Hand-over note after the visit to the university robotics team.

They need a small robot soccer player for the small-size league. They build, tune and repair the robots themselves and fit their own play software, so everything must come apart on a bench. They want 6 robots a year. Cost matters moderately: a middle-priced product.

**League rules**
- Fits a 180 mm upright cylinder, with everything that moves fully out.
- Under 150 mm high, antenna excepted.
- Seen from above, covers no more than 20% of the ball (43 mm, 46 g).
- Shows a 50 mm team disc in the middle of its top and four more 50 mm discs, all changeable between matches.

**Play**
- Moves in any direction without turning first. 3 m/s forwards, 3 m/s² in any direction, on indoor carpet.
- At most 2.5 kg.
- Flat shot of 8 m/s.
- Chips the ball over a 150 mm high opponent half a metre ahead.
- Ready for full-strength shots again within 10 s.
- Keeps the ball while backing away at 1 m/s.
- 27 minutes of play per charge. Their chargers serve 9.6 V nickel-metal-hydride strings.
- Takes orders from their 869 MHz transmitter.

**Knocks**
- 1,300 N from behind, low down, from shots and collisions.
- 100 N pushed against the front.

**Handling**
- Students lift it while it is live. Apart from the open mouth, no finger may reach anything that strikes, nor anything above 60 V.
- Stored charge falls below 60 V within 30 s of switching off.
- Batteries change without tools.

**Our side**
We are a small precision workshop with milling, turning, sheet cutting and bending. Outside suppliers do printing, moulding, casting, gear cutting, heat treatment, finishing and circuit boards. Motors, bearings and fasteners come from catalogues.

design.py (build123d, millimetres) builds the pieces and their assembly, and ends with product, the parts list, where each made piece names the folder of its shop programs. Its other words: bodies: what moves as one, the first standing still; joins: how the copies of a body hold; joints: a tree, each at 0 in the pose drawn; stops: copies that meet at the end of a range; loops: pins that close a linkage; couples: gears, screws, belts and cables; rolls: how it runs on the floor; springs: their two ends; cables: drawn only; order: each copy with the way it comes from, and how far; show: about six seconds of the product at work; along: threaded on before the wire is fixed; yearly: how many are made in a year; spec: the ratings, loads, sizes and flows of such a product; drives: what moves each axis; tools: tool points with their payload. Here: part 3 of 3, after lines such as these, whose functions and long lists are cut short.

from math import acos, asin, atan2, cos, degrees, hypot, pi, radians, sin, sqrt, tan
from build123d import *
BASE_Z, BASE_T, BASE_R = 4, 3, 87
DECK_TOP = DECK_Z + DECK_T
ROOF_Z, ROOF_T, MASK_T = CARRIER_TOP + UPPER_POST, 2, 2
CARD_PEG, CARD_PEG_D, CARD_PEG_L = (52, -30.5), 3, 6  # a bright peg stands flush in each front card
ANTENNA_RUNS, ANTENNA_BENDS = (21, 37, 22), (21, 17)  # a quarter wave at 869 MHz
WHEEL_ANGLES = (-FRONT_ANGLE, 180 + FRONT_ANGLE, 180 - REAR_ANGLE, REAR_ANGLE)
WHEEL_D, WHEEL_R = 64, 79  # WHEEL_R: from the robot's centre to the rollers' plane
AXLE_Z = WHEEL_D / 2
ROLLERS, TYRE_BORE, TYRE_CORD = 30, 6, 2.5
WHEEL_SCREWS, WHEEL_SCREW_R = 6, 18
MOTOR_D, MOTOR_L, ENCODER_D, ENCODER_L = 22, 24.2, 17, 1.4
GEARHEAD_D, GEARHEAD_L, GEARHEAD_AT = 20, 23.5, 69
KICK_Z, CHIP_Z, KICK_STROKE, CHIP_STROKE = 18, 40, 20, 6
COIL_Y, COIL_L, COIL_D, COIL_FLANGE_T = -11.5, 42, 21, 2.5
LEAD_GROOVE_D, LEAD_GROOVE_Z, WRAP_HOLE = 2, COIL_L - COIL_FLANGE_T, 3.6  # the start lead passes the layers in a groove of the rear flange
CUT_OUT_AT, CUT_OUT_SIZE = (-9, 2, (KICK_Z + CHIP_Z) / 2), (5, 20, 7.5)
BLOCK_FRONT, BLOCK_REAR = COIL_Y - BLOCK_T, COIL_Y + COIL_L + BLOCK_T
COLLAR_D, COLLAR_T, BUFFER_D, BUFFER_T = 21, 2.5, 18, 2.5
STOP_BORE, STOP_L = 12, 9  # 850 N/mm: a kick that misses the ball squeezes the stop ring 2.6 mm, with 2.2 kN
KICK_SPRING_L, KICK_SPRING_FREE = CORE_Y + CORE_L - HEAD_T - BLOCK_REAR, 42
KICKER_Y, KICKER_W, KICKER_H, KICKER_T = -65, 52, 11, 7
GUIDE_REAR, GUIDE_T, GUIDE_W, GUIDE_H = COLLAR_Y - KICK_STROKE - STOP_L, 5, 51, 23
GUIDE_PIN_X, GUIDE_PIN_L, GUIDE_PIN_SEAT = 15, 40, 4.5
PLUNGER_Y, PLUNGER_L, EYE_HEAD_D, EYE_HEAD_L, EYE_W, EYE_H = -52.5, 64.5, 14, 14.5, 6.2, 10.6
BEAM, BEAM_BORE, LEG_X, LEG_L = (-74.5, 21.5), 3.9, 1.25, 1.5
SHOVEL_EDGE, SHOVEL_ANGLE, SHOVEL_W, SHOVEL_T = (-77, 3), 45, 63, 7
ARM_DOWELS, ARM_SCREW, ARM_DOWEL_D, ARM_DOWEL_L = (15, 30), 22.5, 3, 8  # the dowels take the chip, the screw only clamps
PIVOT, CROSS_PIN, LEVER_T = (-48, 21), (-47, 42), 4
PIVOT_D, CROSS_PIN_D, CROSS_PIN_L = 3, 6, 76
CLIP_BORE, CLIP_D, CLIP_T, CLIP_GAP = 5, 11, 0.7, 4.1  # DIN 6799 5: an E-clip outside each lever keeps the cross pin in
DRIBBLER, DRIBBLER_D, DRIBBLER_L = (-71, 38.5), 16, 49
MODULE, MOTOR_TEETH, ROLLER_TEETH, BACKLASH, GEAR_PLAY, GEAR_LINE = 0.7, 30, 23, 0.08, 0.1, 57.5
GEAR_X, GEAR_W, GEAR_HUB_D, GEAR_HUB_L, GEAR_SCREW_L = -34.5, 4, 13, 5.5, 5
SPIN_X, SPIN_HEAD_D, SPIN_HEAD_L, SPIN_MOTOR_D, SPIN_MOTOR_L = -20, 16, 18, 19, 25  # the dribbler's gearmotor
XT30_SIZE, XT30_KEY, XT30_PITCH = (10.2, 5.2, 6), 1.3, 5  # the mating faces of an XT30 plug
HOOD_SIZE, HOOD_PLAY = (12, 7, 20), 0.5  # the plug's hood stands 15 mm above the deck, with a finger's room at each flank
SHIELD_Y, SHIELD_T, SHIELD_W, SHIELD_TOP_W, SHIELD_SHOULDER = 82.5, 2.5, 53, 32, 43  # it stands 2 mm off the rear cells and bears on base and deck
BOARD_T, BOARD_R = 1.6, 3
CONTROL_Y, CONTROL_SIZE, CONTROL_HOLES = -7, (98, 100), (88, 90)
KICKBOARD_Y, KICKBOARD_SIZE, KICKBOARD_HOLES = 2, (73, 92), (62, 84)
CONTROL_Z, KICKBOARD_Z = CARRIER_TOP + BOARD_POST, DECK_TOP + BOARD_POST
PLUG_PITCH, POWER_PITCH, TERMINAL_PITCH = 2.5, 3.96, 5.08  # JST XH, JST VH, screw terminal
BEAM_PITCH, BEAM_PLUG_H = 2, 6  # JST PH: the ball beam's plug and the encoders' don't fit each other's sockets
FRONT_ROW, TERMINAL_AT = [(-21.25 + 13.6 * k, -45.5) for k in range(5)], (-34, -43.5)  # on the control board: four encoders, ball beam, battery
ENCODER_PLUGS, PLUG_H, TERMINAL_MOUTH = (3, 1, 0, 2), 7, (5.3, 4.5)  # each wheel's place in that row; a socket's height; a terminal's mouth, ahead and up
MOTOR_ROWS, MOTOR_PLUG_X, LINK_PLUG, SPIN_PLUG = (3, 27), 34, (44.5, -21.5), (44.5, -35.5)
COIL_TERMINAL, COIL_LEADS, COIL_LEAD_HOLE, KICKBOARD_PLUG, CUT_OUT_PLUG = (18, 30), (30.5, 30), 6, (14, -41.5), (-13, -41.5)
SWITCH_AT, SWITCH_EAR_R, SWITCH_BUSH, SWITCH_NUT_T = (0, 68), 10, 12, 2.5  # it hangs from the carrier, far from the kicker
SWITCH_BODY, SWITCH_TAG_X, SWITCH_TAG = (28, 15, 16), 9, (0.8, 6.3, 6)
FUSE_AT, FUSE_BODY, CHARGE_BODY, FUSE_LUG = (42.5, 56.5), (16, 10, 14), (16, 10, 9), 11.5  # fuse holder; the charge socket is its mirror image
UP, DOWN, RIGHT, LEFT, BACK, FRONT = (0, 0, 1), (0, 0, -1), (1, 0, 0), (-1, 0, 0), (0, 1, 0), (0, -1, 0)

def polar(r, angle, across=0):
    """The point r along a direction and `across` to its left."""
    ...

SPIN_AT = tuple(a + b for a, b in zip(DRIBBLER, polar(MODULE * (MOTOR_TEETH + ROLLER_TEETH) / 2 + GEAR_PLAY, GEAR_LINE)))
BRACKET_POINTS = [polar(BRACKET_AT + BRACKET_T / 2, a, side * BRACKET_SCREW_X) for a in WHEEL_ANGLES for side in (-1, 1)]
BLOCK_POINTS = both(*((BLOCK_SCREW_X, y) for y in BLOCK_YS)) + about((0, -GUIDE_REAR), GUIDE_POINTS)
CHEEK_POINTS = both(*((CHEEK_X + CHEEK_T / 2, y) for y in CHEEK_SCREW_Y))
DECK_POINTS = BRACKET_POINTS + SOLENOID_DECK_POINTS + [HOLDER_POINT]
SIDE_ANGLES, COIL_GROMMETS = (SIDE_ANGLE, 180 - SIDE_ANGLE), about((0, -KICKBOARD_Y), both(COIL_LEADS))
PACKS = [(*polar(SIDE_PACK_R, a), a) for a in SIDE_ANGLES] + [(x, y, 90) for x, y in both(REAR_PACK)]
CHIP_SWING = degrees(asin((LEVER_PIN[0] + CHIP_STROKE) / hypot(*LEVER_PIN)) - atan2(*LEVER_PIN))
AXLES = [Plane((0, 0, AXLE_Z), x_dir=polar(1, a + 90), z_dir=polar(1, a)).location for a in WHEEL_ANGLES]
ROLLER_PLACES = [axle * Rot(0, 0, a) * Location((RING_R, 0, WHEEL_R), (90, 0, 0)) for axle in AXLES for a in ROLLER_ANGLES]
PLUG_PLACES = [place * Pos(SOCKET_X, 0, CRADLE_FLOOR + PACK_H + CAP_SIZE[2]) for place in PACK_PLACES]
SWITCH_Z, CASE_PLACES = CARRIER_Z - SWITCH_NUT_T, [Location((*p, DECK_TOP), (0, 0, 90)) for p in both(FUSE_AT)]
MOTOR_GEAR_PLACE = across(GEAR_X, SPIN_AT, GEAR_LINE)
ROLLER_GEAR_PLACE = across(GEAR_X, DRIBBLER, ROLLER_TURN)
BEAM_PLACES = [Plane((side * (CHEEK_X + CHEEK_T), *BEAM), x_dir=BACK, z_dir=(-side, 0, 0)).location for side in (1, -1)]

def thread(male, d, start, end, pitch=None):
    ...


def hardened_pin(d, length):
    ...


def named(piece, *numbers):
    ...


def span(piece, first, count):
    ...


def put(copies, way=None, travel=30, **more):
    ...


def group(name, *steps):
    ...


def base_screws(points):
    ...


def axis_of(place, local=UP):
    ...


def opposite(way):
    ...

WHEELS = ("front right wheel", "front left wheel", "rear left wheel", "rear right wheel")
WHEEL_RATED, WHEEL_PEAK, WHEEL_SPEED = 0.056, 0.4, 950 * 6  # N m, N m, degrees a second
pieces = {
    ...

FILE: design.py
    "Cradle screw, thread lock": {"bought": "ISO10642 M3x6"},
    "Gearhead screw, thread lock": {"bought": "ISO10642 M2.5x6"},
    "Lever screw, thread lock": {"bought": "ISO10642 M3x8"},
    "Bar screw, thread lock": {"bought": "ISO10642 M2x8", "finish": "stainless steel"},
    "Deck screw, thread lock": {"bought": "ISO7380 M3x8"},
    "Board screw, thread lock": {"bought": "ISO7380 M3x5"},
    "Screen screw, thread lock": {"bought": "ISO7380 M3x5"},
    "Roof screw": {"bought": "ISO7045 M3x10"},
    "Dribbler motor screw, thread lock": {"bought": "ISO4762 M2x5"},
    "Wheel screw, thread lock": {"bought": "slotted pan head screw ISO 1580 M3 x 5", "material": "steel", "finish": "zinc steel", "threads": [thread(True, 3, (0, 0, 0), (0, 0, -5))]},
    "Hub set screw, thread lock": {"bought": "ISO4026 M3x6"},
    "Gear set screw": {"bought": f"ISO4026 M2x{GEAR_SCREW_L}"},
    "Card peg": {"bought": f"ISO2338 {CARD_PEG_D}x{CARD_PEG_L}"},
    "Drive pin": {"bought": "ISO2338 2x6"},
    "Cheek dowel": {"bought": "ISO2338 2x6"},
    "Guide pin": {"bought": f"ISO2338 3x{GUIDE_PIN_L}"},
    "Pivot pin": hardened_pin(PIVOT_D, 10),
    "Arm dowel": hardened_pin(ARM_DOWEL_D, ARM_DOWEL_L),
    "Cross pin clip": {"bought": f"DIN6799 {CLIP_BORE}"},
}

bodies = {
    "chassis": ["Base plate-1"],
    "kicker": ["Kick rod-1", "Kick core-1", "Kicker plate-1", *named("Guide pin", 1, 2)],
    "chip plunger": ["Chip plunger-1"],
    "chip shovel": ["Chip shovel-1", "Right chip lever-1", "Left chip lever-1", "Cross pin-1", *named("Cross pin clip", 1, 2), *span("Lever screw, thread lock", 1, 2), *span("Arm dowel", 1, 4)],
    "dribbler motor": ["Dribbler motor shaft-1", "Gear hub-1", "Motor gear-1", "Gear set screw-1"],
    "dribbler": ["Dribbler shaft-1", "Dribbler sleeve-1", "Roller gear-1", "Gear set screw-2", *named("Bearing inner ring", 1, 2)],
}
joints = [
    {"name": "kick", "type": "slide", "on": "chassis", "moves": "kicker", "at": [0, 0, KICK_Z], "axis": FRONT, "range": [0, KICK_STROKE]},
    {"name": "chip pull", "type": "slide", "on": "chassis", "moves": "chip plunger", "at": [0, 0, CHIP_Z], "axis": BACK, "range": [0, CHIP_STROKE]},
    {"name": "chip", "type": "hinge", "on": "chassis", "moves": "chip shovel", "at": [0, *PIVOT], "axis": LEFT, "range": [0, CHIP_SWING]},
    {"name": "dribbler motor", "type": "hinge", "on": "chassis", "moves": "dribbler motor", "at": [SPIN_X, *SPIN_AT], "axis": RIGHT},
    {"name": "dribbler", "type": "hinge", "on": "chassis", "moves": "dribbler", "at": [0, *DRIBBLER], "axis": RIGHT},
]
joins = [
    ["Antenna-1", "Control board-1", "solder"], ["Yoke insert-1", "Battery yoke-1", "press"],
    ["Buffer-1", "Coil block-1", "glue"], ["Stop ring-1", "Guide block-1", "glue"], ["Chip stop ring-1", "Coil block-1", "glue"],
    *([clip_name, "Cross pin-1", "snap"] for clip_name in named("Cross pin clip", 1, 2)), *([dowel_name, "Chip shovel-1", "press"] for dowel_name in span("Arm dowel", 1, 4)),
    ["Dribbler sleeve-1", "Dribbler shaft-1", "press"],  # it is stretched on, and drawn at its free size
    ["Motor gear-1", "Gear hub-1", "press"],
    ["Ball beam emitter-1", "Cheek-1", "glue"], ["Ball beam sensor-1", "Cheek-2", "glue"],
]
for n in (1, 2):
    joins += [[f"Solenoid winding-{n}", f"Bobbin-{n}", "linked"], [f"Coil wrap-{n}", f"Bobbin-{n}", "linked"], ["Thermal cut-out-1", f"Coil wrap-{n}", "glue"],
              [f"Guide pin-{n}", "Kicker plate-1", "press"], [f"Pivot pin-{n}", f"Cheek-{n}", "press"], [f"Cheek dowel-{n}", "Base plate-1", "press"],
              [f"Grommet-{n}", "Deck-1", "snap"], [f"Pull tab-{n}", f"Battery pack-{n}", "glue"], [f"Card peg-{n}", "Roof plate-1", "glue"],
              [f"Bearing inner ring-{n}", "Dribbler shaft-1", "press"],
              [f"Battery pack-{n}", f"Battery cradle-{n}", "snap"], [f"Battery strap-{n}", f"Battery pack-{n}", "tie"], [f"Battery pack-{n + 2}", f"Rear cradle-{n}", "snap"]]
drives = [
    # The solenoids work only in pulses of up to 8 ms: their rated force is the mean of one stroke
    {"joint": "kick", "by": ["Solenoid winding-1", "Kick core-1"], "rated": 135, "peak": 205, "speed": 8500},
    {"joint": "chip pull", "by": ["Solenoid winding-2", "Chip plunger-1"], "rated": 200, "peak": 230, "speed": 5000},
    {"joint": "dribbler motor", "by": ["Dribbler motor-1", "Dribbler motor shaft-1"], "rated": 0.012, "peak": 0.03, "speed": 2700 * 6},
]
mount_drives, mount_wheels = [], []
for n, (wheel, axle) in enumerate(zip(WHEELS, AXLES), 1):
    out, numbers = axis_of(axle), range((n - 1) * ROLLERS + 1, n * ROLLERS + 1)
    wheel_screws = span("Wheel screw, thread lock", (n - 1) * WHEEL_SCREWS + 1, WHEEL_SCREWS)
    bodies[wheel] = [f"{name}-{n}" for name in ("Gearhead shaft", "Hub", "Hub set screw, thread lock", "Drive pin", "Wheel disc", "Wheel cover", "Axle ring", "Hub nut")] + wheel_screws
    joints.append({"name": wheel, "type": "hinge", "on": "chassis", "moves": wheel, "at": tuple((axle * Pos(0, 0, WHEEL_R)).position), "axis": out})
    drives.append({"joint": wheel, "by": [f"Gearhead-{n}", f"Gearhead shaft-{n}"], "rated": WHEEL_RATED, "peak": WHEEL_PEAK, "speed": WHEEL_SPEED})
    joins += [[f"Drive pin-{n}", f"Hub-{n}", "press"], [f"Battery plug-{n}", f"Battery pack-{n}", "press"]]
    for k in numbers:
        bodies[f"roller {k}"] = [f"Roller-{k}", f"Tyre-{k}"]
        joints.append({"name": f"roller {k}", "type": "hinge", "on": wheel, "moves": f"roller {k}", "at": tuple(ROLLER_PLACES[k - 1].position), "axis": axis_of(ROLLER_PLACES[k - 1])})
        joins.append([f"Tyre-{k}", f"Roller-{k}", "press"])  # it is stretched into the groove, and drawn at its free size
    mount_drives += [
        group(f"hub {n}", put(f"Hub-{n}"), put(f"Drive pin-{n}", out, 10)),
        group(f"drive {n}", put(f"Motor bracket-{n}"), put([f"Drive motor with encoder-{n}", f"Gearhead-{n}", f"Gearhead shaft-{n}"], opposite(out), 35),
              put(span("Gearhead screw, thread lock", 4 * n - 3, 4), out, 20), put(f"@hub {n}", out, 20), put(f"Hub set screw, thread lock-{n}", UP, 15)),
        put(f"@drive {n}", out, 70), base_screws(BRACKET_POINTS[2 * n - 2:2 * n])]
    mount_wheels += [  # each tyre goes on to its roller before the two are threaded on the ring
        group(f"roller ring {n}", put(f"Axle ring-{n}"), *(put(named(piece, *numbers), along=f"Axle ring-{n}") for piece in ("Roller", "Tyre"))),
        group(f"wheel {n}", put(f"Wheel disc-{n}"), put(f"@roller ring {n}", out, 15), put(f"Wheel cover-{n}", out, 15), put(wheel_screws, out, 12)),
        put(f"@wheel {n}", out, 25), put(f"Hub nut-{n}", out, 10)]

ROOF_WAY = [(x, 0, z) for x, z in (polar(run + 4, 90 - sum(ANTENNA_BENDS[:k])) for k, run in enumerate(ANTENNA_RUNS[1:], 1))]  # up along the antenna
order = [
    put("Base plate-1"),
    *(group(f"coil {n}", put(f"Bobbin-{n}"), put(f"Solenoid winding-{n}", in_place="wound"), put(f"Coil wrap-{n}", in_place="wound")) for n in (1, 2)),
    group("guide", put("Guide block-1"), put("Stop ring-1", BACK, 30)),
    group("kicker plate", put("Kicker plate-1"), put(named("Guide pin", 1, 2), BACK, 15)),
    group("solenoids", put("Coil block-1"), put(["Buffer-1", "Chip stop ring-1"], FRONT, 10), put("@coil 1", BACK, 15), put("@coil 2", BACK, 15), put("Chip pole-1", BACK, 25), put("Coil block-2", BACK, 15),
          put("Thermal cut-out-1", LEFT, 10), put("Chip spring-1", FRONT, 20), put("Chip plunger-1", FRONT, 55),
          put("Kick rod-1", FRONT, 50), put("Kick spring-1", BACK, 10), put("Kick core-1", BACK, 70), put("@guide", FRONT, 40), put("@kicker plate", FRONT, 45)),
    put("@solenoids", UP, 20), base_screws(BLOCK_POINTS),
    group("shovel", put("Chip shovel-1"), put(named("Arm dowel", 1, 2), RIGHT, 10), put(named("Arm dowel", 3, 4), LEFT, 10), put("Right chip lever-1", RIGHT, 10), put("Left chip lever-1", LEFT, 10),
          put("Lever screw, thread lock-1", RIGHT, 12), put("Lever screw, thread lock-2", LEFT, 12)),
    put("@shovel", FRONT, 45), put("Cross pin-1", LEFT, 80), put(named("Cross pin clip", 1, 2), UP, 12),
    group("right cheek", put("Cheek-1"), put("Pivot pin-1", RIGHT, 15), put("Ball beam emitter-1", RIGHT, 10),
          put("Lever screen-1", RIGHT, 10), put(named("Screen screw, thread lock", 1, 2), RIGHT, 12)),
    group("left cheek", put("Cheek-2"), put("Pivot pin-2", LEFT, 15), put("Ball beam sensor-1", LEFT, 10),
          put("Lever screen-2", LEFT, 10), put(named("Screen screw, thread lock", 3, 4), LEFT, 12)),
    group("dribbler", put("Dribbler shaft-1"), put("Dribbler sleeve-1", RIGHT, 70), put("Roller gear-1", LEFT, 20), put("Gear set screw-2", axis_of(ROLLER_GEAR_PLACE, RIGHT), 10),
          put(["Bearing outer ring-1", "Bearing inner ring-1"], RIGHT, 10), put(["Bearing outer ring-2", "Bearing inner ring-2"], LEFT, 10)),
    put("@left cheek", LEFT, 20), put("Cheek dowel-2", DOWN, 10), base_screws(CHEEK_POINTS[1::2]), put("@dribbler", RIGHT, 90),
    put("@right cheek", RIGHT, 20), put("Cheek dowel-1", DOWN, 10), base_screws(CHEEK_POINTS[::2]),
    group("motor gear", put("Gear hub-1"), put("Motor gear-1", LEFT, 10)),
    group("dribbler drive", put("Dribbler bracket-1"), put(["Dribbler motor-1", "Dribbler motor shaft-1"], RIGHT, 25), put(named("Dribbler motor screw, thread lock", 1, 2), LEFT, 20),
          put("@motor gear", LEFT, 15), put("Gear set screw-1", axis_of(MOTOR_GEAR_PLACE, RIGHT), 10), put("Cross bar-1", UP, 20), put("Bar screw, thread lock-3", UP, 12)),
    put("@dribbler drive", axis_of(MOTOR_GEAR_PLACE, RIGHT), 30), put(named("Bar screw, thread lock", 1, 2), UP, 12),
    put(span("Battery cradle", 1, 2) + span("Rear cradle", 1, 2), UP, 60), put(span("Cradle screw, thread lock", 1, 8), UP, 60),
    *mount_drives,

    group("yoke", put("Battery yoke-1"), put("Yoke insert-1", BACK, 10)),
    group("deck", put("Deck-1"), put("@yoke", DOWN, 10), put(span("Yoke screw, thread lock", 1, 2), DOWN, 15), put(span("Grommet", 1, 2), UP, 10),
          put(span("Window collar", 1, 2) + ["Fuse holder-1", "Charge socket-1"], UP, 10), put(span("Lug screw, thread lock", 5, 4), UP, 12),
          put(span("Board standoff", 1, 4) + span("Lower post", 1, 4), UP, 12), put(span("Nut, thread lock", 1, 8), DOWN, 10)),
    put("@deck", UP, 40), put(span("Deck screw, thread lock", 1, len(DECK_POINTS)), UP, 15),
    put("Guard floor-1", UP, 50), put("Kicker board-1", UP, 50), put(span("Board screw, thread lock", 1, 4), UP, 12), put("Guard-1", UP, 55), put(span("Lug screw, thread lock", 1, 4), UP, 12),
    group("switch", put("Main switch-1"), put("Switch nut-1", UP, 30)),
    group("carrier", put("Board carrier-1"), put("@switch", DOWN, 30), put("Switch nut-2", UP, 30),
          put(span("Board standoff", 5, 4) + span("Upper post", 1, 4), UP, 12), put(span("Nut, thread lock", 9, 8), DOWN, 10)),
    put("@carrier", UP, 20), put(span("Deck screw, thread lock", len(DECK_POINTS) + 1, 4), UP, 15),
    group("control board", put("Control board-1"), put("Antenna-1", UP, 15)),
    put("@control board", UP, 30), put(span("Board screw, thread lock", 5, 4), UP, 12),
    *mount_wheels,
    *(group(f"side pack {n}", put(f"Battery pack-{n}"), put(f"Pull tab-{n}", (*polar(1, a), 0), 20)) for n, a in enumerate(SIDE_ANGLES, 1)),
    *(put(f"@side pack {n}" if a in SIDE_ANGLES else f"Battery pack-{n}", (*polar(1, a), 0), 55) for n, (_, _, a) in enumerate(PACKS, 1)),
    put(span("Battery strap", 1, 2), in_place="tied"),
    *(put(f"Battery plug-{n}", path=[(0, 0, 18), (*polar(45, a), 0)]) for n, (_, _, a) in enumerate(PACKS, 1)),
    put("Battery shield-1", path=[(0, 0, BASE_T + 1), (0, 15, 0)]), put("Thumb screw-1", BACK, 10),
    group("roof", put("Roof plate-1"), put(named("Card peg", 1, 2), UP, 10), put("Blue team marker-1", UP, 10), put([f"{name} marker-1" for name in ("Pink", "Pierced green", "Black", "Green")], UP, 10), put("Marker mask-1", UP, 10)),
    put("@roof", path=ROOF_WAY), put(span("Roof screw", 1, 4), UP, 15),
]


def cable(d, colour, *way):
    """A cable on the chassis through the corners of its way, each rounded as widely as its neighbours allow."""
    points = [Vector(p) for p in way]
    runs = [b - a for a, b in zip(points, points[1:])]
    turns = [0, *(tan(radians(a.get_angle(b)) / 2) for a, b in zip(runs, runs[1:])), 0]
    room = [run.length / max(a + b, 1e-6) for run, a, b in zip(runs, turns, turns[1:])]
    cuts = [0, *(turn * min(a, b, 6 * d) for turn, a, b in zip(turns[1:], room, room[1:])), 0]
    through = []
    for start, run, first, last in zip(points, runs, cuts, cuts[1:]):
        along = run.normalized()
        for length in (first, run.length - last)[:2 if run.length - last - first > 0.5 else 1]:
            through.append(["chassis", [round(v, 2) for v in start + along * length], [round(v, 3) for v in along]])
    end = ["chassis", [round(v, 2) for v in points[-1]], through[-1][2]]
    return {"d": d, "finish": f"{colour} plastic", "through": through + [end] * (end != through[-1])}


def on_control(point, height, dx=0, dy=0):
    return (point[0] + dx, point[1] + CONTROL_Y + dy, CONTROL_Z + BOARD_T + height)


def on_kickboard(point, height, dx=0, dy=0):
    return (point[0] + dx, point[1] + KICKBOARD_Y + dy, KICKBOARD_Z + BOARD_T + height)


def by_axle(n, r, aside, z):
    """A point along wheel n's axle; `aside` counts toward the side pack."""
    return (*polar(r, WHEEL_ANGLES[n], aside * (1, -1, 1, -1)[n]), z)


def by_pack(n, r, aside, z):
    """A point along the side pack next to wheel n; `aside` counts toward that wheel."""
    return (*polar(r, SIDE_ANGLES[n in (1, 2)], aside * (-1, 1, -1, 1)[n]), z)


def from_motor(n, lane, z):
    """A lead's way from the motor's end through an inner corner of the side window, behind the fingers that pull the pack's plug."""
    end, aside, r, under = GEARHEAD_AT - GEARHEAD_L - MOTOR_L + 1.5, 1.8 - 2 * lane, 47.7 + 2.1 * lane, 53.5 - 2 * lane
    return [by_axle(n, end, aside, AXLE_Z + sqrt((MOTOR_D / 2) ** 2 - aside ** 2)), by_axle(n, end, aside, under), by_pack(n, r, 10, under), by_pack(n, r, 10, z)]


def on_plug(n, pole, above=0, aside=0):
    """Where a lead leaves the plug of pack n, or a point above it; pole 1 is plus, and the outer one."""
    return tuple((PLUG_PLACES[n] * Pos(pole * XT30_PITCH / 2, aside, HOOD_SIZE[2] + above)).position)


def on_terminal(pole, ahead=0):
    """The mouth of the control board's battery terminal; pole -1 is plus."""
    return on_control(TERMINAL_AT, TERMINAL_MOUTH[1], pole * TERMINAL_PITCH / 2, -TERMINAL_MOUTH[0] - ahead)


def on_case(side, tag, ahead=0, above=0):
    """A tag in the front of the fuse holder (side 1) or the charge socket; tag 1 is the outer one."""
    return (side * (FUSE_AT[0] + tag * XT30_PITCH / 2), FUSE_AT[1] - FUSE_BODY[0] / 2 - ahead, DECK_TOP + 6.5 + above)


def on_switch(side, ahead=0, above=0):
    """The front edge of a lug of the switch."""
    return (side * SWITCH_TAG_X, SWITCH_AT[1] - SWITCH_TAG[1] / 2 - ahead, SWITCH_Z - SWITCH_BODY[2] - SWITCH_TAG[2] + 1.5 + above)


RED, DARK, GREEN, PALE = "#b42332", "#1c1c1c", "#3c7850", "#a5b4a0"
BATTERY_WIRE, MOTOR_WIRE, COIL_WIRE, THIN_WIRE, ENCODER_CABLE, LINK_CABLE = 2.4, 1.3, 1.5, 0.8, 1.8, 2.8
cables = [
    # The string, from plus to minus; the plugs' leads lie along the guard, over the fingers' room, with slack to lift.
    cable(BATTERY_WIRE, RED, on_switch(1), on_switch(1, 12), (16, 55, 95), (44, 53, 98), (45, -20, 92), (50, -55, 88), (-15, -53, 88), (-30, -53, 81), (-52, -54, 91), (-47, -67, 100), on_terminal(-1, 10), on_terminal(-1)),
    cable(BATTERY_WIRE, RED, on_plug(0, 1), on_plug(0, 1, 23), (42, 6, 99), (41, 42, 99), (-8, 54, 100), on_switch(-1, 12), on_switch(-1)),
    cable(BATTERY_WIRE, RED, on_plug(0, -1), on_plug(0, -1, 14), (41, 13, 89), (47, 52, 97), on_plug(2, 1, 20), on_plug(2, 1)),
    cable(BATTERY_WIRE, RED, on_plug(2, -1), on_plug(2, -1, 8), (44, 49, 82), (41, 33, 82), on_case(1, -1, 14), on_case(1, -1)),
    cable(BATTERY_WIRE, RED, on_case(1, 1), on_case(1, 1, 18), (44, 30, 87), (44, 51, 86), (10, 52, 87), on_plug(3, 1, 16), on_plug(3, 1)),
    cable(BATTERY_WIRE, RED, on_plug(1, 1), on_plug(1, 1, 19), (-41, 10, 93), (-43, 53, 99), on_plug(3, -1, 17), on_plug(3, -1)),
    cable(BATTERY_WIRE, DARK, on_plug(1, -1, 0, 1.3), on_plug(1, -1, 21, 1.3), (-49, -56, 96), (-33, -66, 97), on_terminal(1, 10), on_terminal(1)),
    # The charge socket's two leads.
    cable(BATTERY_WIRE, RED, on_switch(-1, 0, 3), on_switch(-1, 12, 3), (-43, 51, 82), (-43, 32, 83), on_case(-1, -1, 16), on_case(-1, -1)),
    cable(BATTERY_WIRE, DARK, on_plug(1, -1, 0, -1.3), on_plug(1, -1, 12, -1.3), (-41, 13, 87), (-42, 23, 70), on_case(-1, 1, 12), on_case(-1, 1)),
    cable(LINK_CABLE, RED, on_control(LINK_PLUG, PLUG_H), on_control(LINK_PLUG, 16.5), (52.5, -11.5, 129), (52.5, -11.5, 83), (56, -55, 83), on_kickboard(KICKBOARD_PLUG, 17, dy=-20),
          on_kickboard(KICKBOARD_PLUG, 17), on_kickboard(KICKBOARD_PLUG, PLUG_H)),
]
for n, (side, row) in enumerate(zip((1, -1, -1, 1), (0, 0, 1, 1))):
    for lane, (pole, colour) in enumerate(((-1, RED), (1, DARK))):
        socket_end = on_control((side * (MOTOR_PLUG_X + 3), MOTOR_ROWS[row]), 5, dy=pole * POWER_PITCH / 2 * (1, -1)[row])
        slack = [(-54, -28, 79), (-61, -45, 84), (-61, -45, 98)] if (n, pole) == (1, -1) else []
        rise = (side * 56, socket_end[1], 98)
        cables.append(cable(MOTOR_WIRE, colour, *from_motor(n, lane, 76 if slack else 82), *slack, rise, (*rise[:2], socket_end[2]), socket_end))
    plug, top = on_control(FRONT_ROW[ENCODER_PLUGS[n]], PLUG_H), ROOF_Z - 4
    way = [
        [(54, -35, 70), (54, -51, 67), (30, -51, 68), (7, -57, 81), (plug[0], -65, 105), (plug[0], -65, top)],
        [(-53, -34, 74), (-47, -53, 76), (-17, -57, 72), (3, -57, 84), (plug[0], -65, 105), (plug[0], -65, top)],
        [(-51.5, 9, 97), (-51.5, 9, top), (plug[0], -10, top)],
        [(51.5, 9, 97), (51.5, 9, top), (plug[0], -10, top)]][n]
    cables.append(cable(ENCODER_CABLE, (GREEN, PALE, GREEN, GREEN)[n], *from_motor(n, 2, (70, 72, 78, 78)[n]), *way, (*plug[:2], top), plug))
for side, z in ((-1, KICK_Z), (1, CHIP_Z)):
    for pole, colour in ((-1, RED), (1, DARK)):
        y, under, (x, lane, _) = COIL_Y + LEAD_GROOVE_Z - 0.5 + 0.8 * pole, 49.5, on_kickboard((side * COIL_LEADS[0], COIL_LEADS[1]), 0, dy=pole)
        mouth = on_kickboard((side * (COIL_TERMINAL[0] + TERMINAL_MOUTH[0]), COIL_TERMINAL[1]), TERMINAL_MOUTH[1], dy=pole * TERMINAL_PITCH / 2)
        cables.append(cable(COIL_WIRE, colour, (side * (COIL_D / 2 - 0.3), y, z), (side * 14.8, y, z), (side * 14.8, y, under), (x, lane, under), (x, lane, mouth[2]), mouth))
for pole, colour in ((1, RED), (-1, DARK)):
    tag, plug = (SPIN_X + SPIN_HEAD_L + SPIN_MOTOR_L, SPIN_AT[0] + 3 * pole, SPIN_AT[1] + 4), on_control(SPIN_PLUG, PLUG_H, dy=-pole * PLUG_PITCH / 2)
    cables.append(cable(MOTOR_WIRE, colour, tag, (26.5, *tag[1:]), (37 + pole, SPIN_AT[0] + pole, 72), (62 + pole, -52 + pole, 77 + pole), (62 + pole, -44, 96 + pole), (56 + pole, -26, 96 + pole), (56 + pole, -26, 125 + pole), (*plug[:2], 125 + pole), plug))
    for place, side in zip(BEAM_PLACES, (1, -1)):
        leg, plug = (place * Pos(-LEG_X * pole, 0, -LEG_L)).position, on_control(FRONT_ROW[4], BEAM_PLUG_H, BEAM_PITCH * side * (pole / 2 - 1))
        y = BEAM[0] + 2.5 - 0.5 * pole
        way = [(45, y, 60), (plug[0], -66, 80)] if side > 0 else [(-44, y, 58), (-29, y, 67), (-18, y + 7, 69), (-4, y + 24, 63), (plug[0] + 4, y + 24, 63), (plug[0], -64, 76)]
        cables.append(cable(THIN_WIRE, colour, leg, (leg.X, leg.Y, 30), (side * 43, y, 40), *way, (plug[0], -63, 124), (*plug[:2], 124), plug))
    tag, plug = (CUT_OUT_AT[0] - 1.5, CUT_OUT_AT[1] - CUT_OUT_SIZE[1] / 2, CUT_OUT_AT[2] + pole), on_kickboard(CUT_OUT_PLUG, PLUG_H, pole * PLUG_PITCH / 2)
    r, x, y = 54.5 - 0.6 * pole, CUT_OUT_PLUG[0] + 0.6 * pole, -10.5 + 0.5 * pole
    cables.append(cable(THIN_WIRE, PALE, tag, (-12, y, tag[2]), (-14.5, y, 36), (-14.5, y + 4, 47.8 + 0.5 * pole), by_pack(1, r, 10, 47.8 + 0.5 * pole), by_pack(1, r, 10, 65 + 0.5 * pole),
                        (-52, -52, 65 + 0.5 * pole), (x, -54, 65 + 0.5 * pole), (x, -50, 79), (x, plug[1], 79), plug))

product = {
    "name": "Small-size league soccer robot",
    "yearly": 6,
    "pieces": pieces,
    "bodies": bodies,
    "joins": joins,
    "joints": joints,
    "drives": drives,
    "stops": [
        {"joint": "kick", "at": 0, "between": ["Kick rod-1", "Buffer-1"]},
        {"joint": "kick", "at": KICK_STROKE, "between": ["Kick rod-1", "Stop ring-1"]},  # the range ends at first touch, before the rubber gives
        {"joint": "chip pull", "at": CHIP_STROKE, "between": ["Chip plunger-1", "Chip stop ring-1"]},
        {"joint": "chip", "at": 0, "between": ["Right chip lever-1", "Base plate-1"]},
    ],
    "loops": [{"between": ["chip plunger", "chip shovel"], "type": "slot", "at": [0, *CROSS_PIN], "axis": RIGHT, "along": UP}],
    "couples": [{"follows": "dribbler", "drive": "dribbler motor", "ratio": -MOTOR_TEETH / ROLLER_TEETH, "between": ["Roller gear-1", "Motor gear-1"]}],
    "springs": [
        {"copy": "Kick spring-1", "from": ["chassis", [0, BLOCK_REAR, KICK_Z]], "to": ["kicker", [0, BLOCK_REAR + KICK_SPRING_L, KICK_Z]]},
        {"copy": "Chip spring-1", "from": ["chip plunger", [0, PLUNGER_Y + EYE_HEAD_L, CHIP_Z]], "to": ["chassis", [0, BLOCK_FRONT, CHIP_Z]]},
    ],
    "rolls": {"along": FRONT, "wheels": [[wheel, *span("Tyre", n * ROLLERS + 1, ROLLERS)] for n, wheel in enumerate(WHEELS)]},
    "tools": [{"on": "Kicker plate-1", "at": [0, KICKER_Y, KICK_Z], "payload_kg": 0.046}],  # the ball, which is struck and not carried
    # Rails. 9.6 V: four plugged packs in series, with a 20 A blade fuse between the rear two, so that it guards every lead between the string's ends; the charge socket lies
    #   across these ends; the main switch (25 A) is in the plus lead, its lugs sleeved; 1.5 mm2 silicone leads, all above the deck, to a 24 A screw terminal.
    #   21 A for a moment while all wheels stall, 4 A in play.
    #   5 V, 0.2 A: linear regulator, for controller, encoders and ball beam. 3.3 V, 0.1 A: regulator, for the radio.
    #   237 V, 180 A in pulses: 3000 uF on the kicker board, under the guard, charged in 8 s. 15 V, 2 mA: a Zener under their bleeder, for the IGBTs' gates.
    # Wheel motors: one VNH5019 bridge each (30 A), by a twin lead to a VH plug. Encoders: timer inputs, by a four-core cable to an XH plug.
    # Dribbler motor: low-side transistor with a 0.47 ohm shunt on an analogue input, by a twin lead. After 0.1 s over 0.5 A the controller rests it for 0.7 s,
    #   so that a stall heats it no more than its rated load (1.8 W); should that fail, the stall's 1.1 A blows a slow 0.5 A fuse.
    # Ball beam: 5 V and an analogue input, by two twin leads to a PH plug, sleeved where they are soldered on; the red leads (anode, collector) take the inner pins, ground the outer.
    # Kicker board: supply, charge, kick, chip and voltage sense, by six twisted PTFE wires of 0.2 mm2, behind a slow 2.5 A fuse on the control board.
    #   The thermal cut-out on the coils is in series with that supply. Solenoids: one IGBT each (204 A in pulses), by two 600 V PTFE leads, bare-ended, in a screw terminal.
    #   The controller fires one solenoid at a time, as plate and shovel share their room; the board itself ends a pulse after 8 ms.
    # Stop: the main switch cuts the battery, and the kicker board then dumps its charge to under 60 V in 20 s; the controller stops the drives when the radio falls silent.
    # The plugs that go into the boards aren't drawn
    "cables": cables,
    "order": order,
    "show": [
        {"move": {"roll": 200, "dribbler motor": -1440}, "seconds": 2},
        {"move": {"kick": KICK_STROKE}, "seconds": 0.3}, {"move": {"kick": 0}, "seconds": 0.7},
        {"move": {"roll": -40, "dribbler motor": -2520}, "seconds": 1.4},
        {"move": {"chip pull": CHIP_STROKE}, "seconds": 0.3}, {"move": {"chip pull": 0}, "seconds": 0.7},
        {"move": {"roll": 0}, "seconds": 0.6},
    ],
    "spec": {"grams": 1800, "volts": 9.6, "watts": 40, "run_hours": 0.45,
             "loads": [{"on": "Kicker plate-1", "newtons": 700, "way": BACK}, {"on": "Chip shovel-1", "newtons": 500, "way": [0, 1, -1], "at": [0, SHOVEL_EDGE[0] + 2, SHOVEL_EDGE[1] + 2]},
                       {"on": "Guide block-1", "newtons": 2200, "way": FRONT, "at": [(STOP_BORE + COLLAR_D) / 4, GUIDE_REAR, KICK_Z]},
                       {"on": "Battery shield-1", "newtons": 1300, "way": FRONT, "at": [0, SHIELD_Y + SHIELD_T, 21.5]},
                       {"on": "Cross bar-1", "newtons": 100, "way": BACK}, {"joint": WHEELS[0], "newton_metres": WHEEL_PEAK}]},
}
